We fly forest and survey patrols with our own crews, and our own workshop repairs what they break.
We need an electric camera aircraft that takes off and lands vertically but cruises on a wing.

1. It works from small clearings, without a strip or catapult. The wing span is 2.8 m.
2. It carries up to 1.5 kg at the nose. Our camera turret is 0.5 kg of that. It hangs 150 mm below four M3 holes on a 36 mm square, needs 12 V, and must stay at least 50 mm off level ground.
3. With the turret it flies for 75 minutes at about 20 m/s, including four minutes of hover, and lands with a fifth of its charge left.
4. It runs at 44.4 V on two of our packs in series. Each is 22.2 V, 22 Ah, 185 x 80 x 70 mm and 2.4 kg.
5. It weighs no more than 14 kg at full payload.
6. At full payload the available lift is at least one and a half times the weight, for gusts near trees.
7. It stands 4 g in flight and a 3 g landing.
8. It travels in a van, in pieces no longer than 1.6 m and no wider than 1 m. Two people rig it in ten minutes.
9. A bystander can stop every propeller by hand, even if the flight computer has hung.
10. Propellers, motors, landing gear and electronics can be replaced with hand tools, without cutting or gluing.
11. It flies in dry weather up to 35 °C.
12. We expect 200 a year, at a middle price: sound and repairable, not a showpiece.

The maker is a small sheet, wood and plastics workshop. It can't laminate fibre composites, and this volume won't pay for injection moulds.

---

**Hover sets the rotors, the ground sets their size**

I expect 11.2 kg with the turret, so 12.2 kg at full payload, or 120 N. The brief wants 180 N of lift. A wing that gives 0.60 m² within the 2.8 m span stalls near 16.5 m/s at that weight, taking a lift coefficient of 1.2. So 20 m/s is a usable cruise.

Four lift rotors are the simple part. For cruise I compare a fifth motor at the tail with two rotors that tilt forward. The tail motor leaves four stopped propellers in the airstream and adds a motor and controller that do nothing in hover. Tilting the front pair leaves only two parked. It costs two tilt mechanisms, which I accept.

The tilted propellers must clear the ground while the aircraft stands. The booms lie in the wing's chord plane, 270 mm up. A 21 inch propeller has a radius of 267 mm, so turned about its own shaft line it would clear by only 3 mm. I put the tilt axis 15 mm ahead of the motor; tilting then lifts the shaft by 15 mm, and the blades clear by 18 mm. A 22 inch propeller would leave 6 mm, so 21 inches it is, with 10 inches of pitch. At 6,300 rpm that pitch advances 27 m/s, enough for cruise but not for much more.

I expect 51 N from each motor with its controller set to 20 A. The front rotors stand 362 mm ahead of the main joiner and the rear ones 388 mm behind it. With the balance at the joiner, each front motor carries 31 N of the full weight, at about 0.9 N m against 1.2 rated. Full thrust takes about 1.5 N m, within the 1.8 peak, so it is for gusts only.

The rear discs overlap the wing's trailing edge by about 43 mm. A turned 11 mm adapter gives those blades more room over it and over the boom.

**The tilt head**

A pushrod loses leverage at both ends of a 95 degree swing. I put the servo on the tilt axis instead, inside a milled 6061 frame, and let it turn a U-shaped cradle that carries the motor. Full thrust acts 15 mm off the axis: 51 N x 0.015 m = 0.77 N m, against 0.9 rated and 2.5 peak.

The servo shouldn't carry the rotor. A 688 bearing on its hub and a 684 on a pin opposite, about 46 mm apart, take the thrust. They also take the gyroscopic moment, about 2.3 N m on average at 400 degrees per second, or 50 N at each bearing; with two blades it peaks at about twice that. The smaller bearing's static rating is around 200 N. Five degrees back, the cradle lands on the frame before a blade meets the boom.

The booms are 25 x 1 mm aluminium tube. The longer overhang is 265 mm from the socket's mouth to the front motor, so 51 N gives 13.5 N m, 31 MPa, and under 1 mm of bend. Carbon tube would save less than 90 g over all four, so I stay with metal.

**A wing without laminating**

A printed nylon skin 1 mm thick would weigh about 1.05 kg over the whole wing. Aluminium at 0.3 mm weighs about 0.85 kg and is some twelve times stiffer in its plane. I roll 5052 sheet and bond it on routed foam cores, which stop it buckling. The leading edge is too tight for the sheet, so it is sintered PA12 in short lengths that the skins lap onto. Root ribs, boom sockets and tips are PA12 too, because their shapes are sculpted and there are only 200 sets. Flat ribs and the spar web are 3 mm laser-cut plywood.

At 4 g and full payload each half wing lifts about 240 N. That puts 128 N m through the root joint. In the 25 x 22 mm carbon joiner it makes 210 MPa; 6061 tube of that size would yield at only 1.3 times that. At the boom the moment is 67 N m, and the 10 x 1.2 mm carbon caps, 26 mm apart between centres, would see about 215 MPa if the skins took nothing. A glass scrim in the bond keeps carbon off aluminium. Hover at full thrust puts only 34 N m through the root joint, so flight governs.

The ailerons are solid spruce on fabric-tape hinges. At 20 m/s and full travel I estimate 0.15 to 0.2 N m at the hinge, against a servo with 0.2 rated and 0.6 peak.

**Fuselage, tail and legs**

The two packs lie end to end near the balance point. With 1.5 kg in the nose they move 70 mm aft and a foam block changes ends. Around them I form two ASA half shells, split down the middle, each only 83 mm deep, which suits vacuum forming. Sintered strips join the seams, and their ridges locate the plywood frames. Nose, tail shell and hatch are sintered.

A tail carried on the booms would make each wing package about 1.27 m wide, over the van's limit. A V-tail on the fuselage keeps wing and booms to 0.87 m.

The aircraft stands on a bent 4 mm 7075 bow and on the tip of the tail fin. A 3 g landing puts about 126 N on each leg. With a 136 mm lever and the section through the screw holes, that is about 185 MPa, well below yield. The bends have a 16 mm inner radius, four times the sheet, but handbooks ask about six times for 7075-T6. The bows must be bent soft and hardened afterwards, or get a 24 mm radius, and I'll check the first ones for cracks.

The turret hangs on four rubber buffers under a folded 2 mm bracket. At 4 g, 59 N acts 43 mm out and gives about 76 MPa at the fold, against about 190 at yield. If the buffers tear, a folded 1.5 mm plate under their lower ends catches the payload: a screw in each of its two ears lands on the bracket after about 4 mm, between the buffers' nuts. At 4 g each ear takes 30 N, at most 9 mm from its sheet, which gives about 60 MPa.

**Wires and stopping**

Both pack plugs sit under the hatch and are the isolator. A 125 A fuse joins the packs. The power board switches the supply to each wing, and a latching button in the tail's end opens those switches without asking the autopilot. Each wing has one connector that mates as the wing slides home. The motor controllers sit on an aluminium cover in the airstream, and phase leads run inside the booms.

The autopilot, radio and power board share a cradle that drops out of the belly on its leads, once the belly cover and four more screws are out.

**Building and rigging**

Frames, tray and strips go into the right shell, then the left shell closes it. Each wing is built up on its lower skin, closed with the upper one, and then gets its controls and booms. In the field the wings slide 320 mm onto the main joiner, and one toggle latch holds each. The tail panels take one screw each.

**Check against the brief**

- Span: met, 2,800 mm.
- Payload: met by calculation at the bracket; the rubber buffers, which hang in tension, are to be tested at 4 g, and so are the two ears that catch the payload if they tear. The turret clears level ground by 58 mm, or about 54 mm once the legs have given under the weight. At 3 g they give about 12 mm and leave 46 mm; if the buyer wants 50 mm even then, which is still to be asked, legs and fin must grow.
- Endurance: to be tested. Hover at about 1.3 kW uses 87 Wh. The other 694 Wh of usable charge at an estimated 400 W gives about 100 minutes.
- Packs and voltage: met, 2 x 22.2 V = 44.4 V, in a bay 85 mm wide and 442 mm long for 80 mm and 370 mm of packs. A regulator on the cradle gives the turret its 12 V.
- Mass: about 12.2 kg at full payload, to be weighed. Metal skins and plastic shells are heavier than laminates would be.
- Lift reserve: not shown yet. By calculation it is 1.7 overall and 1.65 at the front pair, where it falls to 1.5 at about 13.4 kg. But the 51 N is an estimate, so it has to be measured, at 35 °C and a fifth of the charge; each front motor needs 46.5 N. The printed boom sockets are still to be load tested.
- 4 g: wing to be proof loaded. 3 g landing: to be tested, above all the printed fin, which takes about 107 N.
- Transport: met. The fuselage is 1.39 m with its air-speed tube, each wing 1.30 x 0.87 m with its propellers turned along the wing.
- Ten minutes' rigging: to be tested. With one wing on, someone must steady the other side.
- Hand stop: met for a hung autopilot. The button cuts all four motors without the autopilot. A MOSFET on the board that fails closed would keep its wing live, though, so a second switch in series has to be worked out. On the flank it would lie only about 110 mm inboard of the rear blade tips, and reaching for it while they turn would be dangerous. In the tail's end it is about 210 mm behind the rear discs and 375 mm from the nearest blade tip, and a hand reaches it from behind. The air outlet is under the tail.
- Repair: met for propellers, motors, legs and most electronics, some of which need fresh double-sided tape or soldering. The satellite receiver comes off with its fairing, which two screws hold; a sealed one would have to be cut free. These screws sit 16.5 mm from the middle of the receiver, which holds the compass, so they must be A4 stainless: plain steel can become magnetic and turn the heading. The pack leads pass about 90 mm away, where 30 A in one can make about 65 µT, more than the earth's field, so their route must change too. Missed for the bonded tail fin, which is the third foot and holds the aerial, and for the bonded battery, cradle and tail connectors. Screws must hold all of these instead; the fin then changes as one spare with its aerial, and its new joint has to pass the landing test. If a third of the fin's 107 N acts sideways, 162 mm below the root, it puts 5.8 N m there, or about 360 N on the screws of one side, as the root is 16 mm thick. Its 1.1 mm walls are too thin for that, so a thicker root has to be worked out. So has the room for connectors with screw ears: between a battery socket and the notch for the pack handles there are only 5 mm of plywood.
- Dry use at 35 °C: controller temperature to be tested. The motors are open, so this isn't a rain aircraft.
- Price: not costed; the parts have to be priced for 200 a year before release.

Two margins are thin. At full thrust each wing draws 40 A through 40 A contacts, so full thrust must stay brief. And 18 mm under the tilted blades, less about 4 mm as the legs give, is enough on level ground only, so the rotors tilt forward in the air. A blown wing fuse would stop both rotors on one side, and a 40 A one would have no reserve at full thrust, so these fuses are 60 A (40 A / 0.75 = 53 A). The pack fuse would stop all four, so it is 125 A (80 A for the motors / 0.75 = 107 A); 100 A would be too small. Holders, leads, plugs and contacts are still to be checked against these fuses.

The model that follows doesn't have the screwed fin and connectors yet, and its two fairing screws are still zinc-plated steel. It isn't released for flight until those two are stainless, the parts around the fuses are checked, the leg bends, stop switches and pack leads are settled, the thrust is measured and the load and landing tests above are passed; the screwed fin and connectors must follow before the first delivery.

design.py (build123d, millimetres) builds the pieces and their assembly, and ends with product, the parts list, where each made piece names the folder of its shop programs. Its other words: bodies: what moves as one, the first standing still; joins: how the copies of a body hold; joints: a tree, each at 0 in the pose drawn; stops: copies that meet at the end of a range; loops: pins that close a linkage; cables: drawn only; order: each copy with the way it comes from, and how far; show: about six seconds of the product at work; yearly: how many are made in a year; spec: the ratings, loads, sizes and flows of such a product; drives: what moves each axis; tools: tool points with their payload; balances: it walks, flies, swims or balances. Part 1 of 4:

FILE: design.py
"""Electric VTOL observation aircraft, 2.8 m span: two tilting front rotors, two fixed rear rotors, V-tail.

x runs along the right wing, y forward, z up. The main wing joiner lies at y = 0.
"""

import functools
import math
from bisect import bisect
from collections import namedtuple

from build123d import *


GLUE = 0.15  # bond line
PLY = 3  # ribs, spars and bulkheads
SMALL_PILOT, LARGE_PILOT = 1.75, 2.3  # for tapping screws 2.2 and 2.9
M3_CLEAR, M4_CLEAR, M3_SINK, WASHER = 3.4, 4.5, 6.8, 0.5

# Rows: y, half width, bottom, top
HULL = [(-866, 13, 191, 215), (-820, 19, 185, 223), (-750, 26, 180, 232), (-675, 33, 175, 240), (-620, 38, 172, 247), (-535, 46, 169, 260),
        (-425, 55, 167, 277), (-335, 64, 163, 290), (-250, 73, 157, 301), (-170, 80, 150, 310), (-90, 83, 145, 316), (0, 83, 144, 316),
        (50, 82, 144, 314), (150, 78, 146, 301), (225, 71, 151, 287), (265, 64, 157, 277), (300, 55, 165, 266), (330, 42, 176, 253),
        (350, 27, 190, 239), (361, 14, 202, 228), (365, 5, 210, 220)]
HULL_FULLNESS = 2.4
SHELL, WALL, SEAM = 1.8, 1.3, 0.2  # formed and sintered walls, and the bond line between the half shells
TAIL_END, TAIL_JOINT, NOSE_JOINT, NOSE_TIP = -866, -548, 265, 365
LAP = 12  # of the tail in the half shells
STRIP_WIDTH, STRIP, RIDGE = 20, 1.2, (1.5, 3)  # both half shells lap onto the seam strips, whose ridges hold the formers in place
FRAME_YS = (-120, 25, 127)  # ring frames
BULKHEAD_YS = (-202, -400, -530)
HATCH_SILL = ((50, 292), (249, 257))  # rear and front corner, as y, z
HATCH_GAP, HATCH_OPEN = 0.4, 117
HATCH_WINDOW = ((-5, 54), (200.5, 45))  # along the sill, half width
SEAL = 3
HINGE_Y, HINGE_PAD_Z, HINGE_BARREL, HINGE_LEAF, HINGE_SIZE, HINGE_PITCH = 50, 315, 5, 1.5, 24, 15
MAGNET_X, MAGNET_Y = 53, 157  # along the sill
BELLY_Z, BELLY_YS, BELLY_SCREW_X, BELLY_WINDOW = 182, (-390, -212), 30, (80, 132)  # avionics cover
BELLY_NOTCH, LEG_NOTCH, HINGE_NOTCH = (BELLY_YS, (120, BELLY_Z)), ((186, 246), (120, 161)), ((33, 70), (310, 340))  # cut across both half shells, as y, z
NOTCH_RADIUS, NOTCH_GAP, LEAD_WINDOW, DRAIN_X, DRAIN_D = 10, 0.5, (34, 16), 16, 4
NOSE_SCREWS = [(side * 49, z) for z in (187, 247) for side in (1, -1)]  # x, z
GNSS_Y, GNSS_Z, GNSS_SLOPE, GNSS_SIZE = -256, 301, 7, (34, 50, 8)  # blister over the satellite receiver
RECEIVER, RECEIVER_WAY, FAIRING_SCREW = (18, 18, 4), 11, (16.5, 0.8)  # the hole passes its plug; the screws' distance from it, and the height of their seats
BUTTON_SEAT, BUTTON_HOLE, OUTLET_Y, OUTLET_D = 3, 12.2, -830, 10  # stop button in the tail's end wall, and the air outlet under the tail

# Wing. A surface has its root and outer station as (x, leading edge, trailing edge), the end of its round tip,
# the depth of its section above and below, half its trailing edge, and its hinge line as a share of the chord.
Surface = namedtuple("Surface", "root outer tip above below edge hinge")
SKIN = 0.3  # aluminium sheet bonded on foam cores
WING = Surface((100, 82, -183), (1290, 52, -115), 1400, 0.27, 0.11, SKIN + GLUE / 2, 0.75)
WING_Z = 270
STRAIGHT = 0.7  # sections run straight from this share of the chord to the trailing edge
NOSE_SHARE, LAP_SHARE, CORE_SHARE, NOSE_STRIPS = 0.04, 0.085, 0.88, 3  # of the chord: where the skins begin, and where the nose strips and the cores end
JOINT_GAP = 0.2
ROOT_FAIRING = [(92, 0.4, 1, 0.25), (83, 4, 7, 1.1), (74, 11, 19, 2.5), (63, 19, 31, 4.2), (52, 24, 36, 5.4), (40, 26, 38, 6)]  # x, growth forward, aft, in depth
Joiner = namedtuple("Joiner", "y z d bore reach")
MAIN_JOINER, REAR_JOINER = Joiner(0, 6.3, 25, 22, 420), Joiner(-95, 3.6, 12, 10, 261)
SLEEVE_WALL, SLEEVE_PLAY, END_PLAY, COLLAR = 0.5, 0.1, 0.4, 18  # the sleeves are bonded in with the joiners as their jig
ROOT_RIB, TIP_SPIGOT, FUNNEL, FUNNEL_DEPTH = 4, 7, 1.5, 2.5  # a funnel leads each joiner into its sleeve
SPAR_Y, SPAR_XS, CAP_WIDTH, CAP = -18, (104.1, 1282), 10, 1.2
SLEEVE_RIB_X, RIB_SPLIT, NOTCH_RIB_XS = 257, 6, (683, 1218)  # rib and spar slot into each other at this height
CABLE_WAY_Y, CABLE_WAY_TOP, BAY_TOP, CORE_CORNER, CORE_RIB = -48, 10, 7, 4, 10  # grooves, pockets and windows of the cores
AILERON_XS = (690, 1210)
HINGE_GAP, HINGE_LAND, END_GAP, BEVEL = 0.4, 0.5, 1.5, 32
AILERON_EDGE, AILERON_WEDGE = 2, 11  # thicker than the wing's trailing edge
TAPE_WIDTH, TAPE = 24, 0.3
LATCH_Y, LATCH_PIVOT_X, LATCH_REACH, LATCH_DRAW = -135, 111, 13.2, 0.3  # shut, the latch stretches its bail by the draw
PLUG_Y, PLUG_Z, PLUG_PITCH, PLUG_RECESS, PLUG_FLOOR = -55, 5, 33.3, 4, 5.6  # D-sub 7W2
ESC_X, ESC_Y, ESC_COVER, ESC_SCREWS, ESC_SIZE = 335, -60, (96, 64, 1), (86, 54), (52, 24, 9)  # motor controllers

# Tail
TAIL = Surface((42, -685, -860), (275, -755, -860), 339, 0.145, 0.145, 0.7, 0.7)
TAIL_Z, TAIL_DIHEDRAL, TAIL_WALL = 197, 38, 0.9
TAIL_FAIRING = [(34, 4, 0, 0.4), (26, 10, 1, 1.4), (12, 16, 2, 3.5)]
RUDDERVATOR_XS, RUDDERVATOR_WEDGE = (50, 268), 9.2
TAIL_SPAR_Y, TAIL_SPAR_D, TAIL_SPAR_XS = -732, 8, (9, 149)
TONGUE_Y, TONGUE_SCREW_X, TAIL_LEAD_Y = -794, 49, -755
TAIL_SOCKET, TAIL_PLUG, TAIL_PINS = (12, 10, 5), 7, (6, 8, 3)  # they mate as the panel slides home
FIN_Z, FIN_DEPTH, FIN_EDGE, FIN_WALL = 162, 0.2, 0.8, 1.1
FIN = [(0, -568, -676), (30, -579, -676), (80, -595, -675), (130, -608, -675), (148, -613, -674), (157, -621, -671), (162, -634, -662)]  # down, leading, trailing edge
AERIAL_Y = -630

# Servo linkages: arm and horn are equal and parallel
ROD_LENGTH, ARM_LENGTH, ARM_LEAN, HORN = 40, 18, 15, 2
AILERON_SERVO_X, RUDDERVATOR_SERVO_X = 50, 41  # along the hinge
SERVO_HEIGHT = 5.2  # of the output over the cover's outer face
COVER_MIDDLE, COVER_SIZE = (-11, 6), (46, 42, 1.2)
COVER_SCREWS, SERVO_SCREWS = ((-30, -11), (8, 23)), ((-12, -9), (-12, 21))
SERVO_SCREW_SEAT = 0.3

# Booms and rotors
BOOM_X, BOOM_D, BOOM_WALL = 430, 25, 1
FRONT_ROTOR_Y, REAR_ROTOR_Y = 362, -388
BOOM_RIB_WIDTH, FAIRING_D, NOTCH_WIDTH = 52, 31, 34
SOCKETS = {1: (42, 84, 24), -1: (-112, -168, -64)}  # front and rear: y of the floor, the shoulder and the fairing's tip
SPIGOT_D, CLAMP_D, CLAMP_WIDTH, CLAMP_SCREW_Z, CLAMP_LUG = 28, 32, 12, -20, 14
BOOM_PIN, PIN_BOSS = 10, 3  # from the boom's inner end, where it is hardly bent
TUNNEL_Z, TUNNEL_D = 6, 10
FLANGE_AT, FLANGE, PLUG_LENGTH, PLUG_BORE, PLUG_SCREW_AT = 41, 5, 24, 14, 60  # boom end, from the motor's axis
MOUNT_WIDTH, MOUNT_PLATE = 28, 4
POD = [(-74, 5, -1, 9), (-65, 14, -7, 13), (-46, 27, -15, 17), (-20, 37, -21, 18), (0, 39, -23, 18), (20, 36, -25, 18), (41, 25, -26, 17)]
CONE = [(41, 25, -26, 17), (52, 20.5, -24, 16), (66, 16, -18.5, 14.8), (80, 14.2, -14.2, 14.2)]
POD_FULLNESS, POD_WALL, WELL_D = 3, 1.1, 71
POD_SCREWS, SCREW_SEAT, CONE_SEAT = ((7, 30), (-7, 30)), 2.5, 15.2
MOTOR_D, MOTOR_HEIGHT, MOTOR_PCD, SHAFT_D, SHAFT_WAY = 67, 28, 25, 4, 11
PROP_RADIUS, PROP_HUB, PROP_PITCH_HOLES, ADAPTER, TOP_PLATE = 266.7, 7, 12, 11, 3
BLADE = [(9, 17, 0, 6), (32, 21, 12, 4.6), (58, 36, 22, 4.4), (92, 47, 21, 4), (132, 45, 17, 3.4), (180, 36, 13, 2.6), (228, 25, 10, 1.9), (257, 16, 9, 1.3), (PROP_RADIUS, 9, 9, 1)]  # radius, chord, angle, thickness
FRONT_PROP_ANGLES, REAR_PROP_ANGLES = (121, 68), (-19, 83)
# The tilt axis crosses the boom's axis ahead of the motor, so that the blades clear the ground when fully forward
TILT_LEAD, CRADLE_GAP, TILT_RANGE = 15, 15, [-5, 90]  # leaning back, the cradle lands on the frame's walls before a blade meets the boom
TILT_SERVO, SERVO_SHIFT, SPLINE = (32, 35.5, 15), 5, (5.9, 4, 25)  # along the output, length, thickness; standard servo spline: diameter, length, teeth
TILT_SERVO_SCREWS, TILT_FLOOR, TILT_WALL = ((-6, -21), (8, -3)), 3, 2.5
CHEEK_X, CHEEK, CHEEK_WIDTH, CRADLE_FRONT, DISC_PITCH = 28, 6, 22, 25, 14
POST_XS, POST, POST_HALF = (27.5, -23.5), 6, 10  # outer faces
BEARINGS, SEAT_FIT = ((4, 9, 4), (8, 16, 5)), 0.01  # 684 on the pivot pin, 688 on the servo's hub, each in an N7 seat
LEAD_SLOT, FLOOR_SLOT = ((0, 11), (14, 14)), ((0, -45), (14, 18))  # middle and size: the phase leads loop under the servo between these two
COWL, COWL_FRONT, COWL_ZS, COWL_SCREWS = 76, 31, (-18, 30), ((12.5, 20), (-12.5, 20))

# Inside the fuselage
TRAY_Z, TRAY, MAT, TRAY_WIDTH, TRAY_TONGUE = 166, 3, 3, 88, 40
PACK, PACK_YS, PACK_PLAY = (80, 185, 70), (-35.7, 149.5), 5  # with the rated payload both packs lie 70 further aft, and the trim block ahead of them
STRAP_PITCH, STRAP_WIDTH, HANDLE, TRIM_BLOCK = 120, 25, (20, 90, 19), (76, 72, 20)
RAIL_X, RAIL_Z, RAIL_WIDTH, RAIL_PAD = 26, 247, 24, 6  # two padded rails press the rear pack down
BATTERY_PLUG_X, BATTERY_PLUG_Z, XT90 = 28, 259, (21.5, 22, 10.5)
FUSE_Z, FUSE_PITCH = 293, 60
CRADLE_Y, DECK, DECK_SCREWS = sum(BELLY_YS) / 2, 2, (34, 148)  # the avionics cradle comes down out of the belly on its leads
BOARD, BOARD_HOLES, SPACER, STANDOFF = (74, 124, 1.6), (62, 112), 3, 35
LEG_Y, LEG_Z, LEG_RAKE, LEG_ANGLE, LEG_SHEET, LEG_BEND = 220, 144, 22, 48, 4, 16
LEG_FLAT, LEG_WIDTHS, LEG_SCREWS, SHOE_D = 68, (44, 14), (36, 24), 22
CAMERA_Y, CAMERA_Z, CAMERA_TOP, BALL_D, BUFFER_PITCH = 308, 100, 207, 84, 36
EAR_SHEET, EAR_X, EAR_WIDTH, EAR_SCREW_Z = 1.5, 27, 12, 18.5  # two ears beside the bracket catch the payload if the buffers tear
BUFFER, BUFFER_STUD, BRACKET_SHEET, BRACKET_WIDTH, BRACKET_TOP, BRACKET_BOLTS = 8, 8, 2, 50, 246, ((16, 238), (-16, 238))
BULKHEAD_FACE, STOP = NOSE_JOINT, (60, 20, 30)
SIDE_WAY_X, SIDE_WAY_ZS, SIDE_WAY_D = 58, (205, 238), 20  # cable ways beside the packs
PITOT_YS, PITOT_Z, PITOT_D, SENSOR_Z = (349, 520), 215, 6, 258  # its holes lie well ahead of the air that the nose slows
WIRE_PAD_XS, WIRE_PAD_YS = (0, 20, -20), (-43, -54)  # on the power board: packs, right and left wing; plus and minus
REGULATOR_PAD_X, REGULATOR_PAD_Y, REGULATOR_PAD_PITCH, MONITOR, STOP_PLUG = 29, 36, 4.8, (-12, 57), (14, 57)
WING_FUSE_X, WING_FUSE_Y = 28, -14.4  # the pegs of their holders


# ---------------------------------------------------------------- plain solids and placing

LOW = (Align.CENTER, Align.CENTER, Align.MIN)
HIGH = (Align.CENTER, Align.CENTER, Align.MAX)
SIDES = (1, -1)


def block(xs, ys, zs):
    corner, far = zip(sorted(xs), sorted(ys), sorted(zs))
    return Solid.make_box(*(b - a for a, b in zip(corner, far)), Plane(corner))


def rod(start, end, d):
    way = Vector(end) - Vector(start)
    return Solid.make_cylinder(d / 2, way.length, Plane(start, z_dir=way))


def facing(at, way):
    """A place whose z points along way."""
    return Plane(at, z_dir=way).location


def polar(radius, angle):
    return radius * math.cos(math.radians(angle)), radius * math.sin(math.radians(angle))


def corners(width, length):
    return [(a * width / 2, b * length / 2) for a in SIDES for b in SIDES]


def twin(place, reverse="x"):
    """The same place on the left side, for a piece that is symmetric, or mirrored, along that axis of its own."""
    plane = Plane(place)
    origin, x, z = (Vector(-v.X, v.Y, v.Z) for v in (plane.origin, plane.x_dir, plane.z_dir))
    return Plane(origin, x_dir=-x if reverse == "x" else x, z_dir=-z if reverse == "z" else z).location


def pair(*places, reverse="x"):
    return [*places, *(twin(place, reverse) for place in places)]


def mirrored(piece):
    with BuildPart() as left:
        add(piece)
        mirror(about=Plane.YZ, mode=Mode.REPLACE)
    return left.part


# ---------------------------------------------------------------- sculpted bodies

def row_at(rows, y):
    """The row at y, on curves that pass through the given rows and never overshoot them."""
    rates = [[(v - u) / (b[0] - a[0]) for u, v in zip(a, b)] for a, b in zip(rows, rows[1:])]
    slopes = [rates[0], *([2 * p * q / (p + q) if p * q > 0 else 0 for p, q in zip(a, b)] for a, b in zip(rates, rates[1:])), rates[-1]]
    k = min(max(bisect([r[0] for r in rows], y) - 1, 0), len(rows) - 2)
    h = rows[k + 1][0] - rows[k][0]
    t = (y - rows[k][0]) / h
    return tuple((1 + 2 * t) * (1 - t) ** 2 * a + t * (1 - t) ** 2 * h * p + t * t * (3 - 2 * t) * b + t * t * (t - 1) * h * q
                 for a, b, p, q in zip(rows[k], rows[k + 1], slopes[k], slopes[k + 1]))


def even(rows, count):
    """Rows at even steps: a loft through uneven sections bulges."""
    rows = sorted(rows)
    return [row_at(rows, rows[0][0] + (rows[-1][0] - rows[0][0]) * k / (count - 1)) for k in range(count)]


def oval(rows, y, wall, fullness):
    """The section at y, one wall inside the skin. Fullness 2 is an ellipse."""
    here, ahead = row_at(rows, y), row_at(rows, y + 0.01)
    inset = [wall * math.hypot(1, (b - a) / 0.01) for a, b in zip(here, ahead)]
    half, bottom, top = here[1] - inset[1], here[2] + inset[2], here[3] - inset[3]
    points = []
    for k in range(20):
        u, v = polar(1, 18 * k - 81)
        reach = (abs(u) ** fullness + abs(v) ** fullness) ** (-1 / fullness)
        points.append(Vector(half * u * reach, y, (top + bottom) / 2 + (top - bottom) / 2 * v * reach))
    return Wire([Edge.make_spline(points, periodic=True, parameters=list(range(21)))])


def body(rows, start, end, wall, fullness, count, blunt=False):
    """A loft from start to end; its sections close up towards a blunt end."""
    shares = [math.sin(k / (count - 1) * 1.42) / math.sin(1.42) if blunt else k / (count - 1) for k in range(count)]
    return Solid.make_loft([oval(rows, start + (end - start) * s, wall, fullness) for s in shares])


@functools.cache
def hull(start, end, wall=0.0):
    return body(HULL, start, end, wall, HULL_FULLNESS, 14 if end > 350 else 2 + round((end - start) / 32), end > 350)


def outside(grow=0.0):
    """The outer face of the half shells."""
    return hull(TAIL_JOINT + GLUE, NOSE_JOINT - GLUE, -grow)


def inside(wall):
    """The room inside the half shells, one wall under their outer face."""
    return hull(TAIL_JOINT - 1, NOSE_JOINT + 1, wall)


def hull_lap(y):
    """The lip that enters the shells ahead, with the ring that carries it."""
    lip = hull(y - 1, y + LAP, SHELL + GLUE) + hull(y - 4, y - GLUE, WALL / 2)
    return lip - hull(y - 5, y + LAP + 1, SHELL + GLUE + WALL)


def taper_at(surface, x):
    (x0, nose0, tail0), (x1, nose1, tail1) = surface.root, surface.outer
    share = (x - x0) / (x1 - x0)
    return nose0 + (nose1 - nose0) * share, tail0 + (tail1 - tail0) * share


def chord_at(surface, x):
    """Leading and trailing edge at x; the tip rounds off as a quarter ellipse."""
    nose, tail = taper_at(surface, x)
    beyond = max(x - surface.outer[0], 0) / (surface.tip + 0.5 - surface.outer[0])
    return tail + (nose - tail) * math.sqrt(1 - beyond ** 2), tail


def foil_point(x, nose, tail, depth, edge, t):
    """A point of the aerofoil; t is the root of its share of the chord. Depth and edge are negative underneath."""
    u = min(t * t, STRAIGHT)
    height = depth * math.copysign(math.sqrt(u), t) * (1 - t * t) * (1 - u / (3 * STRAIGHT))
    return Vector(x, nose - (nose - tail) * t * t, (nose - tail) * height + edge * math.tanh(6 * t))


def foil_side(x, nose, tail, depth, edge, wall, aft):
    """The edges of one side, from the leading edge to the share aft of the chord, one wall inside the skin."""
    def spot(t):
        way = (foil_point(x, nose, tail, depth, edge, t + 1e-4) - foil_point(x, nose, tail, depth, edge, t - 1e-4)).normalized()
        return foil_point(x, nose, tail, depth, edge, t) + Vector(0, -way.Z, way.Y) * math.copysign(wall, depth)

    ts = [math.sqrt(min(aft, STRAIGHT)) * k / 10 for k in range(11)]
    ways = [(spot(t + 1e-3) - spot(t - 1e-3)) / 2e-3 for t in (0, ts[-1])]
    curve = Edge.make_spline([spot(t) for t in ts], ways, parameters=ts, scale=False)
    if aft <= STRAIGHT:
        return [curve]
    end = spot(math.sqrt(aft))
    return [curve, Edge.make_line(curve @ 1, Vector(x, nose - (nose - tail) * aft, end.Z))]


def foil(x, nose, tail, above, below, edge, wall=0.0, aft=1.0):
    upper, lower = foil_side(x, nose, tail, above, edge, wall, aft), foil_side(x, nose, tail, -below, -edge, wall, aft)
    return Wire([*upper, Edge.make_line(upper[-1] @ 1, lower[-1] @ 1), *lower])


def section(surface, x, wall=0.0, aft=1.0):
    return foil(x, *chord_at(surface, x), surface.above, surface.below, surface.edge, wall, aft)


def skin_point(surface, x, y, side):
    nose, tail = chord_at(surface, x)
    return foil_point(x, nose, tail, surface.above if side > 0 else -surface.below, side * surface.edge, math.sqrt((nose - y) / (nose - tail)))


def panel(surface, start, end, wall=0.0, aft=1.0):
    return Solid.make_loft([section(surface, x, wall, aft) for x in (start, end)], True)


def core(surface, x, wall):
    """A smaller aerofoil about one wall inside the skin, for sections whose nose is sharper than the wall is thick."""
    nose, tail = chord_at(surface, x)
    front, back = nose - 2 * wall, tail + 12 * wall
    above, below = ((depth * (nose - tail) - 3 * wall) / (front - back) for depth in (surface.above, surface.below))
    return foil(x, front, back, above, below, 0.3)


def round_tip(surface, start, end, wall=0.0):
    xs = [start + (end - start) * math.sin(k * 0.15) / math.sin(1.5) for k in range(11)]
    return Solid.make_loft([core(surface, x, wall) if wall else section(surface, x) for x in xs])


def fairing(surface, rows, wall=0.0):
    """The root section, growing into the fuselage. Its hollow ends where it would be under 1.5 deep."""
    x, nose, tail = surface.root
    sections = []
    for at, ahead, behind, deeper in even([(x - JOINT_GAP - 1.6 * wall, 0, 0, 0), *rows], 7):
        solid = wall and max((wall + 0.75 - surface.edge - deeper) / (0.28 * (surface.above + surface.below)), 1.5 * wall)
        sections.append(foil(at, nose + ahead - wall, tail - behind, surface.above, surface.below, surface.edge + deeper - wall, aft=1 - solid / (nose + ahead - tail + behind)))
    return Solid.make_loft(sections)


def fin_body(rows, wall=0.0, aft=1.0):
    return Solid.make_loft([foil(*row, FIN_DEPTH, FIN_DEPTH, FIN_EDGE, wall, aft) for row in even(rows, 4 * len(rows) - 6)])


def half_wing(side, start, end, wall=0.0, skirt=5, margin=0.0):
    """What lies under one skin, with a skirt beyond the chord plane; margin carries the flat part on past the trailing edge."""
    wires = []
    for x in (start, end):
        nose, tail = taper_at(WING, x)
        edges = foil_side(x, nose, tail, WING.above if side > 0 else -WING.below, side * WING.edge, wall, 1 + margin / (nose - tail))
        front, back = edges[0] @ 0, edges[-1] @ 1
        outline = [back, Vector(x, back.Y, -side * skirt), Vector(x, front.Y, -side * skirt), front]
        wires.append(Wire([*edges, *(Edge.make_line(a, b) for a, b in zip(outline, outline[1:]) if (b - a).length > 1e-6)]))
    return Solid.make_loft(wires, True)


def chord_y(x, share):
    nose, tail = taper_at(WING, x)
    return nose - (nose - tail) * share


def chord_zone(start, end, front, rear, back=0.0):
    """The wing's plan between two shares of the chord; back moves its front edge aft."""
    return Face(Wire.make_polygon([(start, chord_y(start, front) - back), (start, chord_y(start, rear)), (end, chord_y(end, rear)), (end, chord_y(end, front) - back)]))


def wing_nose(start, end):
    """The full aerofoil ahead of the skins."""
    with BuildPart() as nose:
        extrude(chord_zone(start - 1, end + 1, -0.1, NOSE_SHARE), 40, both=True)
        add(panel(WING, start, end), mode=Mode.INTERSECT)
    return nose.part


# ---------------------------------------------------------------- places on the airframe

def hinge_place(surface, xs):
    """On the upper face at the hinge's inner end: x along the hinge, y forward, z out of that face."""
    ends = []
    for x in xs:
        nose, tail = chord_at(surface, x)
        ends.append(skin_point(surface, x, nose - (nose - tail) * surface.hinge, 1))
    along, back = ends[1] - ends[0], skin_point(surface, xs[0], chord_at(surface, xs[0])[1], 1) - ends[0]
    return Plane(ends[0], x_dir=along, z_dir=back.cross(along)).location


def underside_place(surface, x, y, length, along=(1, 0, 0)):
    """Flush with the lower face at x, y: z points into the surface."""
    chordwise = skin_point(surface, x, y + length / 2, -1) - skin_point(surface, x, y - length / 2, -1)
    return Plane(skin_point(surface, x, y, -1), x_dir=along, z_dir=Vector(along).cross(chordwise)).location


def linkage(surface, hinge, x):
    """Places of the horn, the servo's cover, its arm and the pushrod's two pins, x along the hinge."""
    horn = hinge * Pos(x, 0, 0)
    middle = (horn * Pos(COVER_MIDDLE[0], ROD_LENGTH + COVER_MIDDLE[1], 0)).position
    flush = Plane(underside_place(surface, middle.X, middle.Y, COVER_SIZE[1], Plane(hinge).x_dir))
    height = SERVO_HEIGHT - flush.to_local_coords(horn.position).Z
    servo = horn.position + flush.z_dir * height + flush.y_dir * math.sqrt(ROD_LENGTH ** 2 - height ** 2)
    cover = Plane(servo - flush.z_dir * SERVO_HEIGHT, x_dir=flush.x_dir, z_dir=flush.z_dir).location
    arm = Pos(servo - horn.position) * horn * Rot(-ARM_LEAN, 0, 0)
    pin = (arm * Pos(0, 0, -ARM_LENGTH)).position
    front = Plane(pin, x_dir=flush.x_dir, z_dir=flush.x_dir.cross(horn.position - servo)).location
    return horn, cover, arm, front, front * Pos(0, ROD_LENGTH, 0) * Rot(180, 0, 0)


def surface_chord(surface, hinge, x):
    """From the hinge to the trailing edge, x along the hinge."""
    a, b = (Plane(hinge).to_local_coords(skin_point(surface, at, tail, 1)) for at, _, tail in (surface.root, surface.outer))
    return -a.Y - (b.Y - a.Y) * (x - a.X) / (b.X - a.X)


ON_WING = Pos(0, 0, WING_Z)
ON_TAIL = Pos(0, 0, TAIL_Z) * Rot(0, -TAIL_DIHEDRAL, 0)
ON_FIN = Pos(0, 0, FIN_Z) * Rot(0, 90, 0)
AILERON_HINGE, RUDDERVATOR_HINGE = hinge_place(WING, AILERON_XS), hinge_place(TAIL, RUDDERVATOR_XS)
AILERON_SPAN, RUDDERVATOR_SPAN = AILERON_XS[1] - AILERON_XS[0], RUDDERVATOR_XS[1] - RUDDERVATOR_XS[0]
AILERON_LINK = linkage(WING, AILERON_HINGE, AILERON_SERVO_X)
RUDDERVATOR_LINK = linkage(TAIL, RUDDERVATOR_HINGE, RUDDERVATOR_SERVO_X)
ESC_BAY = underside_place(WING, ESC_X, ESC_Y, ESC_COVER[1])
LATCH = Plane(skin_point(WING, LATCH_PIVOT_X, LATCH_Y, 1), x_dir=-Plane(AILERON_HINGE).y_dir.cross(Plane(AILERON_HINGE).z_dir), z_dir=Plane(AILERON_HINGE).z_dir).location
LEG_PAD = Pos(0, LEG_Y, LEG_Z) * Rot(LEG_RAKE, 0, 0)
BUTTON = facing((0, TAIL_END, sum(HULL[0][2:]) / 2), (0, -1, 0))
HATCH_AXIS = (0, HINGE_Y, HINGE_PAD_Z + HINGE_BARREL / 2)
OPENED = Pos(HATCH_AXIS) * Rot(HATCH_OPEN, 0, 0) * Pos(-Vector(HATCH_AXIS))
GNSS = Pos(0, GNSS_Y, GNSS_Z) * Rot(GNSS_SLOPE, 0, 0)
FAIRING_SEATS = [GNSS * Pos(0, side * FAIRING_SCREW[0], FAIRING_SCREW[1]) for side in SIDES]
CATCH = LATCH * Pos(LATCH_REACH + LATCH_DRAW, 0, 0)
LATCH_SCREWS, CATCH_SCREWS = ((-7.5, 0), (-17, 0)), ((6, 4.25), (6, -4.25))
BELLY_SCREWS = [(x, CRADLE_Y + y) for x, y in corners(2 * BELLY_SCREW_X, DECK_SCREWS[1])]
MOTOR_SCREWS = [polar(MOTOR_PCD / 2, 45 + 90 * k) for k in range(4)]
PROP_SCREWS = [(side * PROP_PITCH_HOLES / 2, 0) for side in SIDES]
CRADLE_SCREWS = [(x, CRADLE_Y + y) for x, y in corners(*DECK_SCREWS)]
STRAP_YS = [PACK_YS[1] - side * STRAP_PITCH / 2 for side in SIDES]
TRAY_YS = (BULKHEAD_YS[0] + PLY / 2 + 0.1, BULKHEAD_FACE - PLY - 0.1)
DRAIN = facing((DRAIN_X, 0, row_at(HULL, 0)[2]), (0, 0, -1))
SILL_SLOPE = math.degrees(math.atan2(HATCH_SILL[1][1] - HATCH_SILL[0][1], HATCH_SILL[1][0] - HATCH_SILL[0][0]))
SILL = Pos(0, *HATCH_SILL[0]) * Rot(SILL_SLOPE, 0, 0)
MAGNETS = [SILL * Pos(side * MAGNET_X, MAGNET_Y, 0) for side in SIDES]
LEG_ROOT = Pos(LEG_FLAT / 2, 0, -LEG_SHEET - LEG_BEND) * Rot(0, LEG_ANGLE, 0) * Pos(0, 0, LEG_BEND + LEG_SHEET / 2)
LEG_LENGTH = ((LEG_Z - SHOE_D / 2) / math.cos(math.radians(LEG_RAKE)) + LEG_ROOT.position.Z) / math.sin(math.radians(LEG_ANGLE))


# ---------------------------------------------------------------- fuselage

def hatch_outline(grow=0.0):
    """All that lies above the hatch's sill, seen from the side."""
    (y0, z0), (y1, z1) = HATCH_SILL
    with BuildSketch(Plane.YZ) as side:
        Polygon((y0, 340), (y0, z0), (y1, z1), (y1 + 31, 340), align=None)
        fillet(side.vertices(), NOTCH_RADIUS)
        if grow:
            offset(amount=grow)
    return side.sketch


def side_outline(ys, zs, grow=0.0, radius=NOTCH_RADIUS):
    with BuildSketch(Plane.YZ) as side:
        with Locations((sum(ys) / 2, sum(zs) / 2)):
            RectangleRounded(ys[1] - ys[0] + 2 * grow, zs[1] - zs[0] + 2 * grow, radius + grow)
    return side.sketch


def across(outline):
    with BuildPart() as room:
        extrude(outline, 100, both=True)
    return room.part


def hatch_room(grow=0.0):
    return across(hatch_outline(grow))


def notch_room(notch, grow=0.0):
    return across(side_outline(*notch, grow))


def plug_face(way):
    """The face that carries half of a wing connector; way points into the piece."""
    return Plane((WING.root[0] - JOINT_GAP * (way < 0), PLUG_Y, PLUG_Z), x_dir=(0, 1, 0), z_dir=(way, 0, 0))


def plug_recess(way):
    with BuildPart() as recess:
        with BuildSketch(plug_face(way).offset(-1)):
            RectangleRounded(41, 13.5, 1.5)
        extrude(amount=PLUG_RECESS + 1, taper=1)
    return recess.part


def plug_window(way):
    with BuildPart() as window:
        with BuildSketch(plug_face(way).offset(14)):
            Rectangle(27.8, 10.8)
        extrude(amount=-13)
        with BuildSketch(plug_face(way)):
            with GridLocations(PLUG_PITCH, 0, 2, 1):
                Circle(SMALL_PILOT / 2)
        extrude(amount=14)
    return window.part


def sleeve_d(joiner):
    return joiner.d + SLEEVE_PLAY + 2 * SLEEVE_WALL


def along_joiner(joiner, start, end, extra):
    return rod((start, joiner.y, joiner.z), (end, joiner.y, joiner.z), sleeve_d(joiner) + extra)


def both_sides(place, *solids):
    right = [solid.moved(place) for solid in solids]
    return right + [solid.mirror(Plane.YZ) for solid in right]


def shell_notches():
    """Routed from the side, along the seam."""
    return [hatch_outline(NOTCH_GAP), side_outline(*BELLY_NOTCH, NOTCH_GAP), side_outline(*LEG_NOTCH), side_outline(*HINGE_NOTCH)]


def shell_windows():
    """Routed under the saddle: for the sleeves and the wing's leads."""
    with BuildSketch(Plane.YZ) as windows:
        for joiner in (MAIN_JOINER, REAR_JOINER):
            with Locations((joiner.y, WING_Z + joiner.z)):
                Circle(sleeve_d(joiner) / 2 + GLUE)
        with Locations((PLUG_Y, WING_Z + PLUG_Z)):
            RectangleRounded(*LEAD_WINDOW, 6)
    return windows.sketch


def shell_holes():
    """Drilled in a jig: place, diameter and depth."""
    return [(DRAIN, DRAIN_D, 6), (Pos(0, GNSS_Y, GNSS_Z), RECEIVER_WAY, 8), *((place, 2.6, 5) for place in FAIRING_SEATS)]


def half_shell():
    with BuildPart() as shell:
        add(outside())
        add(inside(SHELL), mode=Mode.SUBTRACT)
        split(bisect_by=Plane.YZ.offset(SEAM / 2))
        for outline in (*shell_notches(), shell_windows()):
            extrude(outline, 100, both=True, mode=Mode.SUBTRACT)
        for place, d, depth in shell_holes():
            with Locations(place):
                Hole(d / 2, depth)
    return shell.part


def make_right_shell():
    return half_shell()


def make_left_shell():
    return mirrored(half_shell())


@functools.cache
def make_right_saddle():
    """Fairs the wing into the half shell. Its collars and the pad under the latch bear on the wing's root."""
    root, joiners = WING.root[0], (MAIN_JOINER, REAR_JOINER)
    solid = [block((root - JOINT_GAP - PLUG_RECESS - PLUG_FLOOR, root), (PLUG_Y - 22.5, PLUG_Y + 22.5), (PLUG_Z - 8.5, PLUG_Z + 8.5)),
             block((-3, 13), (-10, 10), (-7.5, 3)).moved(CATCH)]
    with BuildPart() as saddle:
        add(fairing(WING, ROOT_FAIRING))
        add(fairing(WING, ROOT_FAIRING, WALL) - solid, mode=Mode.SUBTRACT)
        add([*(along_joiner(joiner, 55, root, 4) for joiner in joiners), block((root - 1, root), (LATCH_Y - 6, LATCH_Y + 6), (-1.5, 5.5))])
        add([plug_recess(-1), plug_window(-1), block((-4, 11), (-8.5, 8.5), (0, 8)).moved(CATCH), *(along_joiner(joiner, 50, root + 1, 2 * GLUE) for joiner in joiners)],
            mode=Mode.SUBTRACT)
        add([room.moved(ON_WING.inverse()) for room in (hull(-250, 140, -GLUE), hatch_room(NOTCH_GAP))], mode=Mode.SUBTRACT)
        with Locations(*[CATCH * Pos(x, y) for x, y in CATCH_SCREWS]):
            Hole(SMALL_PILOT / 2, 6.5)
    return saddle.part


def make_left_saddle():
    return mirrored(make_right_saddle())


def seam_strip(start, end, zs):
    """Lies inside the seam, with a ridge on each side of every former that stands on it."""
    xs, reach = (-STRIP_WIDTH / 2, STRIP_WIDTH / 2), PLY / 2 + 0.1
    ridges = [block(xs, (y + side * reach, y + side * (reach + RIDGE[0])), zs) for y in FRAME_YS + BULKHEAD_YS for side in SIDES if start < y + side * (reach + RIDGE[0]) < end]
    with BuildPart() as strip:
        add(block(xs, (start, end), zs))
        add(inside(SHELL + GLUE + STRIP), mode=Mode.SUBTRACT)
        add(ridges)
        add(inside(SHELL + GLUE + STRIP + RIDGE[1]), mode=Mode.SUBTRACT)
        add(inside(SHELL + GLUE), mode=Mode.INTERSECT)
        if start < GNSS_Y < end:
            with Locations(*[place * Pos(0, 0, -3.8) for place in FAIRING_SEATS]):
                Cylinder(3, 4, align=HIGH)  # for the screws of the receiver's fairing
            with Locations(*FAIRING_SEATS):
                Hole(SMALL_PILOT / 2, 9)
            with Locations((0, GNSS_Y, GNSS_Z)):
                Hole(RECEIVER_WAY / 2, 8)
    return strip.part


SPINE_ZS, KEEL_ZS, KEEL_END, BELLY_LAP = (230, 330), (130, 200), 172, 7


def make_front_spine():
    return seam_strip(BULKHEAD_YS[0] - PLY / 2, FRAME_YS[1] + PLY / 2, SPINE_ZS)


def make_rear_spine():
    return seam_strip(TAIL_JOINT + LAP + GLUE, BULKHEAD_YS[0] - PLY / 2 - 0.05, SPINE_ZS)


def make_front_keel():
    return seam_strip(BULKHEAD_YS[0] - PLY / 2, KEEL_END, KEEL_ZS)


def make_rear_keel():
    return seam_strip(TAIL_JOINT + LAP + GLUE, BELLY_YS[0] - BELLY_LAP - GLUE, KEEL_ZS)


def make_hinge_pad():
    """Fills its notch in the crown, and is bonded under both half shells."""
    ys = (FRAME_YS[1] + PLY / 2 + 0.1, HINGE_Y - NOTCH_GAP)
    with BuildPart() as pad:
        add(hull(HINGE_Y - 20, ys[1]) & notch_room(HINGE_NOTCH, -GLUE))
        add([block((-13, 13), (HINGE_Y - 13, ys[1]), (HINGE_PAD_Z - 8, HINGE_PAD_Z)), inside(SHELL + GLUE) & block((-50, 50), ys, (HINGE_PAD_Z - 8, HINGE_PAD_Z))])
        with Locations(*[(side * HINGE_PITCH / 2, HINGE_Y - HINGE_PITCH / 2, HINGE_PAD_Z) for side in SIDES]):
            Hole(SMALL_PILOT / 2, 6.5)
    return pad.part


def sill_rim(wall, z, ys):
    """Between the hatch's window and the inside of the fuselage, at z over the sill."""
    (y0, rear), (y1, front) = HATCH_WINDOW
    with BuildSketch() as rim:
        add(cross_section(SILL * Pos(0, 0, z), wall))
        with Locations((0, sum(ys) / 2)):
            Rectangle(200, ys[1] - ys[0], mode=Mode.INTERSECT)
        with BuildSketch(mode=Mode.SUBTRACT) as window:
            Polygon((-rear, y0 - 1), (rear, y0 - 1), (front, y1), (-front, y1), align=None)
            fillet(window.vertices().group_by(Axis.Y)[-1], 6)
    return rim.sketch


def make_coaming():
    """Lies under the hatch's sill, in that plane."""
    with BuildPart() as coaming:
        extrude(sill_rim(1.1, -PLY, (HATCH_WINDOW[0][0], HATCH_WINDOW[1][0] + 10)), PLY, dir=(0, 0, -1))
        add(inside(SHELL + GLUE).moved(SILL.inverse()), mode=Mode.INTERSECT)
        with Locations(*[(side * MAGNET_X, MAGNET_Y) for side in SIDES]):
            Hole(3.1)
    return coaming.part


def make_hatch_seal():
    with BuildPart() as seal:
        extrude(sill_rim(1.1, SEAL, (14, MAGNET_Y - 6)).faces().sort_by(Axis.X)[-1], SEAL, dir=(0, 0, 1))
    return seal.part


def make_belly_frame():
    with BuildPart() as frame:
        add(inside(SHELL + GLUE) & notch_room(BELLY_NOTCH, BELLY_LAP))
        add(inside(SHELL + GLUE + STRIP) - notch_room(BELLY_NOTCH, WALL + NOTCH_GAP), mode=Mode.SUBTRACT)
        with Locations(*[(x, y, BELLY_Z + 1) for x, y in BELLY_SCREWS + CRADLE_SCREWS]):
            Cylinder(4, 6, align=LOW)
        add(notch_room(BELLY_NOTCH), mode=Mode.SUBTRACT)
        with BuildSketch(Plane.XY.offset(BELLY_Z)):
            with Locations((0, CRADLE_Y)):
                RectangleRounded(*BELLY_WINDOW, 5)
        extrude(amount=3, mode=Mode.SUBTRACT)
        for screws, d in ((BELLY_SCREWS, SMALL_PILOT), (CRADLE_SCREWS, 4)):
            with Locations(*[(x, y, BELLY_Z) for x, y in screws]):
                Hole(d / 2, 8)
    return frame.part


def make_leg_pad():
    """The sloping seat of the leg bow. It fills its notch in the keel, and its walls carry the battery tray."""
    seat = (LEG_FLAT - 2, LEG_WIDTHS[0] + 2)
    with BuildPart() as pad:
        add(hull(KEEL_END, NOSE_JOINT) & notch_room(LEG_NOTCH, -GLUE))
        add(inside(SHELL + GLUE) & block((-50, 50), (KEEL_END + GLUE, LEG_NOTCH[0][1] + 7), (KEEL_ZS[0], TRAY_Z - 1.5)))  # bonded into the half shells
        add(inside(SHELL + GLUE + STRIP), mode=Mode.SUBTRACT)
        with BuildSketch(LEG_PAD):
            RectangleRounded(*seat, 7)
        extrude(amount=40)
        with BuildSketch(LEG_PAD * Pos(0, 0, 3)):
            RectangleRounded(seat[0] - 5, seat[1] - 5, 4.5)
        extrude(amount=40, mode=Mode.SUBTRACT)
        with Locations(LEG_PAD * Pos(0, 0, 1)):
            with Locations(*corners(*LEG_SCREWS)):
                Cylinder(5, 9, align=LOW)
            with Locations(*[(side * LEG_SCREWS[0] / 2, 0) for side in SIDES]):
                Box(2.5, seat[1] - 2, 7, align=LOW)
        split(bisect_by=Plane.XY.offset(TRAY_Z), keep=Keep.BOTTOM)
        with Locations((0, STRAP_YS[1], TRAY_Z)):
            Box(TRAY_WIDTH, STRAP_WIDTH + 3, 4, mode=Mode.SUBTRACT)  # the front strap passes here
        with Locations(LEG_PAD):
            with Locations(*corners(*LEG_SCREWS)):
                Hole(2.5, 8.5)
    return pad.part


def make_receiver_fairing():
    with BuildPart() as blister:
        for share, height in ((1.06, -0.6), (1, 0), (0.93, 0.45), (0.72, 0.82), (0.4, 1)):
            with BuildSketch(GNSS * Pos(0, 0, height * GNSS_SIZE[2])):
                Ellipse(share * GNSS_SIZE[0] / 2, share * GNSS_SIZE[1] / 2)
        loft()
        add([outside(), block((-9.2, 9.2), (-9.2, 9.2), (-6, RECEIVER[2] + 0.6)).moved(GNSS)], mode=Mode.SUBTRACT)
        with Locations(*[place * Pos(0, 0, 10) for place in FAIRING_SEATS]):
            CounterBoreHole(1.25, 2.4, 10, 16)
    return blister.part


def make_nose():
    with BuildPart() as nose:
        add(hull(NOSE_JOINT, NOSE_TIP))
        add(hull(NOSE_JOINT - 1, NOSE_TIP - 8, WALL), mode=Mode.SUBTRACT)
        with BuildPart():
            with BuildSketch(Plane.XZ.offset(-BULKHEAD_FACE)):
                for x, z in NOSE_SCREWS:
                    with Locations((x * 1.07, z)):
                        SlotOverall(15, 8.5)
            extrude(amount=-9)
            add(hull(NOSE_JOINT, NOSE_JOINT + 14, WALL / 2), mode=Mode.INTERSECT)
        with Locations(*[facing((x, BULKHEAD_FACE, z), (0, -1, 0)) for x, z in NOSE_SCREWS]):
            Hole(2, 6)
        with BuildSketch(Plane.XY.offset(CAMERA_TOP - 12)):  # the camera's neck; cooling air enters behind it
            with Locations((0, CAMERA_Y - 30)):
                SlotCenterToCenter(60, 55, rotation=90)
        extrude(amount=-50, mode=Mode.SUBTRACT)
        add(rod((0, PITOT_YS[0], PITOT_Z), (0, NOSE_TIP - 6, PITOT_Z), PITOT_D + 4))
        with Locations(facing((0, NOSE_TIP, PITOT_Z), (0, 1, 0))):
            Hole(PITOT_D / 2 + 0.1, NOSE_TIP - PITOT_YS[0])
    return nose.part


def make_hatch():
    start, end = HINGE_Y - 2, NOSE_JOINT
    with BuildPart() as hatch:
        add(hull(start, end) & hatch_room(-HATCH_GAP))
        add(hull(start, end, 1.1) & block((-100, 100), (HINGE_Y + 2, HATCH_SILL[1][0] - 3), (200, 400)), mode=Mode.SUBTRACT)
        add(block((-13, 13), (HINGE_Y + HATCH_GAP, HINGE_Y + 13), (HINGE_PAD_Z - 8, HINGE_PAD_Z)))
        with Locations(*[(side * HINGE_PITCH / 2, HINGE_Y + HINGE_PITCH / 2, HINGE_PAD_Z) for side in SIDES]):
            Hole(SMALL_PILOT / 2, 6.5)
        with BuildPart():
            with Locations(*[magnet * Pos(0, 0, HATCH_GAP) for magnet in MAGNETS]):
                Cylinder(4.6, 25, align=LOW)
            add(hull(HINGE_Y + MAGNET_Y - 12, HINGE_Y + MAGNET_Y + 15, 0.6), mode=Mode.INTERSECT)
        with Locations(*[magnet * Pos(0, 0, HATCH_GAP) for magnet in MAGNETS]):
            Hole(3.1, 3)
        add(rod((-70, MAGNET_Y + 20, -5), (70, MAGNET_Y + 20, -5), 16).moved(SILL), mode=Mode.SUBTRACT)  # for a fingernail
    return hatch.part


def make_belly_cover():
    start, end = BELLY_YS[0] - 2, BELLY_YS[1] + 2
    with BuildPart() as cover:
        add(hull(start, end) & notch_room(BELLY_NOTCH, -0.3))
        with BuildPart(mode=Mode.SUBTRACT):
            add(hull(start, end, 1.1) & block((-100, 100), (BELLY_YS[0] + 1.5, BELLY_YS[1] - 1.5), (100, 200)))
            with Locations(*[(x, y, BELLY_Z + 1) for x, y in BELLY_SCREWS]):
                Cylinder(3.8, 35, align=HIGH, mode=Mode.SUBTRACT)  # leaves the bosses
        with Locations(*[(x, y, BELLY_Z) for x, y in BELLY_SCREWS]):
            Cylinder(3, 1, align=HIGH)  # these bear on the frame
        with Locations(*[facing((x, y, BELLY_Z - 17), (0, 0, -1)) for x, y in BELLY_SCREWS]):
            CounterBoreHole(1.25, 2.4, 15, 18)
        with BuildSketch(Plane.XY.offset(BELLY_Z)):  # cooling air leaves here
            with Locations((0, CRADLE_Y)):
                with GridLocations(0, 10, 1, 5):
                    SlotOverall(40, 4)
        extrude(amount=-30, mode=Mode.SUBTRACT)
    return cover.part


def tail_pocket(start, end, grow):
    return block((start, end), (TAIL_LEAD_Y - TAIL_SOCKET[1] / 2 - grow, TAIL_LEAD_Y + TAIL_SOCKET[1] / 2 + grow), (-TAIL_SOCKET[2] / 2 - grow, TAIL_SOCKET[2] / 2 + grow))


def make_tail_shell():
    face = TAIL.root[0] - JOINT_GAP
    _, nose, tail = FIN[0]
    root = [(-20, nose + 14, tail - 6), (-9, nose + 4, tail - 2), (-GLUE, nose, tail)]
    with BuildPart() as shell:
        add(hull(TAIL_END, TAIL_JOINT))
        add([*both_sides(ON_TAIL, fairing(TAIL, TAIL_FAIRING)), fin_body(root).moved(ON_FIN)])
        add(hull(TAIL_END + BUTTON_SEAT, TAIL_JOINT + 1, 1.1), mode=Mode.SUBTRACT)
        add(hull_lap(TAIL_JOINT))
        add([*both_sides(ON_TAIL, fairing(TAIL, TAIL_FAIRING, 1.2)), fin_body([*root[:2], (1, nose, tail)], FIN_WALL, 0.85).moved(ON_FIN)], mode=Mode.SUBTRACT)
        add(hull(TAIL_SPAR_Y - 1, TAIL_SPAR_Y + 1, 0.5) - both_sides(ON_TAIL, block((-1, 60), (TAIL_SPAR_Y - 2, TAIL_SPAR_Y + 2), (0, 60))))  # web under the spars
        add(both_sides(ON_TAIL, rod((2, TAIL_SPAR_Y, 0), (face - 1, TAIL_SPAR_Y, 0), TAIL_SPAR_D + 4), tail_pocket(face - TAIL_SOCKET[0], face - 1, 1.5),
                       block((face - 1, TONGUE_SCREW_X + 5), (TONGUE_Y - 5, TONGUE_Y + 5), (-1.5, 2.5))))
        add(both_sides(ON_TAIL, rod((TAIL_SPAR_XS[0], TAIL_SPAR_Y, 0), (face + 1, TAIL_SPAR_Y, 0), TAIL_SPAR_D + 0.2),
                       tail_pocket(face - TAIL_SOCKET[0] - 1, face + 1, GLUE),
                       rod((TONGUE_SCREW_X, TONGUE_Y, -3), (TONGUE_SCREW_X, TONGUE_Y, 3), 4)), mode=Mode.SUBTRACT)
        with Locations(BUTTON):
            Hole(BUTTON_HOLE / 2, 5)
        with Locations(facing((0, OUTLET_Y, row_at(HULL, OUTLET_Y)[2] - 2), (0, 0, -1))):
            Hole(OUTLET_D / 2, 6)  # air outlet
    return shell.part


def make_fin():
    with BuildPart() as fin:
        add(fin_body(FIN))
        add(fin_body([row_at(FIN, 2), *FIN[1:5]], FIN_WALL, 0.85), mode=Mode.SUBTRACT)
        extrude(Face(foil(0, *FIN[0][1:], FIN_DEPTH, FIN_DEPTH, FIN_EDGE, FIN_WALL + GLUE, 0.84)), 5, dir=(-1, 0, 0))  # tongue
        with Locations(*[facing((-5, y, 0), (-1, 0, 0)) for y in (AERIAL_Y, AERIAL_Y + 20, AERIAL_Y + 40)]):
            Hole(3.1, 9)
    return fin.part


def cross_section(place, wall):
    """The room inside the half shells, cut by a plane and seen in that plane."""
    return Face.make_rect(800, 800) & Plane(place).to_local_coords(inside(wall))


def bulkhead_face(y, wall):
    """The inside of the shell at the narrower face of a bulkhead at y."""
    return cross_section(Pos(0, y + math.copysign(PLY / 2, y), 0) * Rot(90, 0, 0), wall)


def former(y):
    """The outline of a frame or bulkhead, notched for the seam strips."""
    with BuildSketch() as outline:
        add(bulkhead_face(y, SHELL + GLUE))
        Rectangle(STRIP_WIDTH + 0.4, 700, mode=Mode.SUBTRACT)
        add(bulkhead_face(y, SHELL + GLUE + STRIP + 0.1))
    return outline.sketch


def bay_former(y, window, tray_width):
    """With its window, a slot for the tray, a limber hole under that, and the cable ways."""
    with BuildSketch() as outline:
        add(former(y))
        with Locations((0, sum(window[1:]) / 2)):
            RectangleRounded(window[0], window[2] - window[1], 4, mode=Mode.SUBTRACT)
        with Locations((0, TRAY_Z + (TRAY + 0.3) / 2)):
            Rectangle(tray_width + 0.6, TRAY + 0.3, mode=Mode.SUBTRACT)
        if row_at(HULL, y)[2] < TRAY_Z - 18:
            with Locations((0, TRAY_Z - 7)):
                SlotOverall(36, 6, mode=Mode.SUBTRACT)
        with Locations(*[(side * SIDE_WAY_X, z) for side in SIDES for z in SIDE_WAY_ZS]):
            Circle(SIDE_WAY_D / 2, mode=Mode.SUBTRACT)
    return outline.sketch


def ring_frame(y):
    """The packs slide through it, their handles through the notch between the two rails."""
    with BuildPart() as frame:
        with BuildSketch():
            add(bay_former(y, (PACK[0] + PACK_PLAY, TRAY_Z, RAIL_Z + PLY + 0.05), TRAY_WIDTH))
            with Locations((0, RAIL_Z)):
                RectangleRounded(HANDLE[0] + 4, 32, 3, mode=Mode.SUBTRACT)
        extrude(amount=PLY / 2, both=True)
    return frame.part


def make_rear_frame():
    with BuildPart() as frame:
        add(ring_frame(FRAME_YS[0]))
        with BuildSketch():
            with Locations((0, 286)):
                SlotOverall(76, 26)
        extrude(amount=PLY, both=True, mode=Mode.SUBTRACT)
    return frame.part

def make_main_frame():
    with BuildPart() as frame:
        add(ring_frame(FRAME_YS[1]))
        with Locations(*[(side * FUSE_PITCH / 2, FUSE_Z) for side in SIDES]):
            Hole(M3_CLEAR / 2)
        with Locations(*[(side * BATTERY_PLUG_X, BATTERY_PLUG_Z) for side in SIDES]):
            Box(XT90[0] + 0.3, XT90[2] + 0.3, 2 * PLY, mode=Mode.SUBTRACT)
    return frame.part


def make_bay_frame():
    with BuildPart() as frame:
        extrude(bay_former(FRAME_YS[2], (PACK[0] + PACK_PLAY, TRAY_Z, 310), TRAY_WIDTH), PLY / 2, both=True)
        split(bisect_by=Plane.XZ.offset(-(SILL * Pos(0, FRAME_YS[2] + PLY / 2 - HINGE_Y, 0)).position.Z + PLY + GLUE))  # the coaming lies on its ends
    return frame.part


def make_front_bulkhead():
    """The rear wall of the battery bay."""
    with BuildPart() as bulkhead:
        with BuildSketch():
            add(bay_former(BULKHEAD_YS[0], (60, 198, 236), TRAY_TONGUE + 4))
            with Locations(*[(side * RAIL_X, RAIL_Z + PLY / 2) for side in SIDES]):
                Rectangle(RAIL_WIDTH + 0.2, PLY + 0.1, mode=Mode.SUBTRACT)
            with Locations((0, 274)):
                SlotOverall(80, 30, mode=Mode.SUBTRACT)
        extrude(amount=PLY / 2, both=True)
    return bulkhead.part


def cone_bulkhead(y):
    with BuildPart() as bulkhead:
        with BuildSketch() as outline:
            add(former(y))
            add(bulkhead_face(y, SHELL + 10), mode=Mode.SUBTRACT)
        extrude(outline.sketch, PLY / 2, both=True)
    return bulkhead.part


def make_middle_bulkhead():
    return cone_bulkhead(BULKHEAD_YS[1])


def make_rear_bulkhead():
    return cone_bulkhead(BULKHEAD_YS[2])


def make_nose_bulkhead():
    with BuildPart() as bulkhead:
        with BuildSketch():
            add(bulkhead_face(BULKHEAD_FACE - PLY / 2, SHELL + GLUE))
            with Locations(*NOSE_SCREWS, *BRACKET_BOLTS):
                Circle(M3_CLEAR / 2, mode=Mode.SUBTRACT)
            with Locations(*[(side * x, z) for side in SIDES for x, z in ((47, PITOT_Z), (24, SENSOR_Z - 2))]):
                Circle(7, mode=Mode.SUBTRACT)  # leads and cooling air
            with Locations((0, TRAY_Z + (TRAY + 0.3) / 2)):
                Rectangle(TRAY_TONGUE + 4.6, TRAY + 0.3, mode=Mode.SUBTRACT)  # it sits on the tray's tongue, against its shoulders
        extrude(amount=PLY / 2, both=True)
    return bulkhead.part


def pad(width, length, thickness):
    with BuildPart() as sheet:
        with BuildSketch():
            RectangleRounded(width, length, 4)
        extrude(amount=thickness)
    return sheet.part


def make_battery_stop():
    return pad(STOP[0], STOP[2], STOP[1])


def make_trim_block():
    return pad(*TRIM_BLOCK)


def make_battery_mat():
    return pad(PACK[0] - 2, TRAY_YS[1] - TRAY_YS[0] - 2 * STOP[1], MAT)


RAIL_YS = (BULKHEAD_YS[0] - PLY / 2, FRAME_YS[1] + PLY / 2)


def make_pack_rail():
    with BuildPart() as rail:
        Box(RAIL_WIDTH, RAIL_YS[1] - RAIL_YS[0], PLY, align=LOW)
    return rail.part


def make_rail_pad():
    return pad(RAIL_WIDTH - 4, RAIL_YS[1] - RAIL_YS[0] - 10, RAIL_PAD)


def make_battery_tray():
    (rear, front), half, tongue = TRAY_YS, TRAY_WIDTH / 2, TRAY_TONGUE / 2
    edge = [(tongue, rear - PLY), (tongue, rear), (half - 4, rear), (half, rear + 12), (half, front - 30), (half - 14, front), (tongue, front), (tongue, front + PLY)]
    with BuildPart() as tray:
        with BuildSketch() as plan:
            Polygon(*edge, *[(-x, y) for x, y in edge[::-1]], align=None)
            fillet(plan.vertices().filter_by(lambda corner: abs(corner.X) < tongue + 1 and rear - 1 < corner.Y < front + 1), 2.1)
            with Locations(*[(side * (PACK[0] / 2 + 10), y) for side in SIDES for y in STRAP_YS]):
                RectangleRounded(20, STRAP_WIDTH + 8, 3, mode=Mode.SUBTRACT)  # the straps lie in these notches
            with Locations(*[(0, y) for y in (-161, -82, -12, 62, 158)]):
                with GridLocations(36, 0, 2, 1):
                    RectangleRounded(26, 52, 8, mode=Mode.SUBTRACT)
        extrude(amount=TRAY)
    return tray.part


def make_lower_deck():
    with BuildPart() as deck:
        with BuildSketch() as plan:
            RectangleRounded(*BOARD[:2], 5)
            RectangleRounded(DECK_SCREWS[0] + 11, DECK_SCREWS[1] + 10, 5)
            fillet(plan.vertices().filter_by(lambda corner: abs(abs(corner.Y) - BOARD[1] / 2) < 0.1 and abs(corner.X) < BOARD[0] / 2 - 6), 2.5)
            with GridLocations(17, 58, 3, 2):
                SlotOverall(50, 10, rotation=90, mode=Mode.SUBTRACT)
        extrude(amount=DECK)
        with Locations(*corners(*BOARD_HOLES), *corners(*DECK_SCREWS)):
            Hole(M3_CLEAR / 2)
    return deck.part


def make_upper_deck():
    with BuildPart() as deck:
        with BuildSketch():
            RectangleRounded(BOARD[0], BOARD[1] + 4, 5)
            with Locations(*[(x, sum(WIRE_PAD_YS) / 2) for x in WIRE_PAD_XS]):
                RectangleRounded(XT90[2] + 0.3, XT90[0] + 0.3, 2.15, mode=Mode.SUBTRACT)
            with Locations((0, -27)):
                SlotOverall(56, 12, mode=Mode.SUBTRACT)  # air, and the leads from under the deck
        extrude(amount=DECK)
        with Locations(*corners(*BOARD_HOLES)):
            Hole(M3_CLEAR / 2)
    return deck.part


def make_power_board():
    with BuildPart() as board:
        with BuildSketch():
            RectangleRounded(*BOARD[:2], 3)
        extrude(amount=BOARD[2])
        with Locations(*corners(*BOARD_HOLES)):
            Hole(1.6)
        for x, d in zip(WIRE_PAD_XS, (4.4, 3.75, 3.75)):
            with Locations(*[(x, y) for y in WIRE_PAD_YS]):
                Hole(d / 2)
        with Locations(*[(side * REGULATOR_PAD_X, REGULATOR_PAD_Y + shift * REGULATOR_PAD_PITCH / 2) for side in SIDES for shift in SIDES]):
            Hole(0.8)
        with Locations(*[(side * WING_FUSE_X, WING_FUSE_Y) for side in SIDES]):
            Hole(1.2)
    return board.part


def make_autopilot_pad():
    return pad(44, 60, 3)


def make_leg_bow():
    wide, narrow = LEG_WIDTHS
    with BuildPart() as bow:
        with Locations((LEG_FLAT / 4, 0, 0)):
            Box(LEG_FLAT / 2, wide, LEG_SHEET, align=HIGH)
        revolve(bow.faces().sort_by(Axis.X)[-1], Axis((LEG_FLAT / 2, 0, -LEG_SHEET - LEG_BEND), (0, 1, 0)), LEG_ANGLE)
        with BuildSketch(LEG_ROOT):
            Polygon((0, -wide / 2), (12, -wide / 2), (LEG_LENGTH, -narrow / 2), (LEG_LENGTH, narrow / 2), (12, wide / 2), (0, wide / 2), align=None)
            with Locations((LEG_LENGTH, 0)):
                Circle(narrow / 2)
        extrude(amount=LEG_SHEET / 2, both=True)
        mirror(about=Plane.YZ)
        with Locations(*corners(*LEG_SCREWS)):
            Hole(M4_CLEAR / 2, LEG_SHEET)
    return bow.part


def make_shoe():
    with BuildPart() as shoe:
        Sphere(SHOE_D / 2)
        with BuildSketch():
            with Locations((-15, 0)):
                SlotCenterToCenter(30, LEG_WIDTHS[1] + 1.5)
        extrude(amount=LEG_SHEET / 2 + 0.1, both=True, mode=Mode.SUBTRACT)
        split(bisect_by=Plane.YZ.offset(-6))
    return shoe.part


def make_payload_catch():
    """Clamped between the payload and its buffers. If they tear, the screws in its ears land on the bracket."""
    reach, top = EAR_X + EAR_SHEET, EAR_SCREW_Z + 4
    with BuildPart() as catch:
        with BuildSketch(Plane.XZ) as side:
            Polygon((-reach, 0), (reach, 0), (reach, top), (EAR_X, top), (EAR_X, EAR_SHEET), (-EAR_X, EAR_SHEET), (-EAR_X, top), (-reach, top), align=None)
            fillet(side.vertices().group_by(Axis.Y)[1], EAR_SHEET)
            fillet(side.vertices().group_by(Axis.Y)[0], 2 * EAR_SHEET)
        extrude(amount=EAR_WIDTH / 2, both=True)
        fillet(catch.edges().filter_by(Axis.X).group_by(Axis.Z)[-1], 4)
        with BuildSketch():
            RectangleRounded(46, 46, 5)
        extrude(amount=EAR_SHEET)
        Hole(11)
        with Locations(*corners(BUFFER_PITCH, BUFFER_PITCH)):
            Hole(M3_CLEAR / 2)
        with Locations(*[facing((way * reach, 0, EAR_SCREW_Z), (way, 0, 0)) for way in SIDES]):
            Hole(M3_CLEAR / 2, EAR_SHEET)
    return catch.part
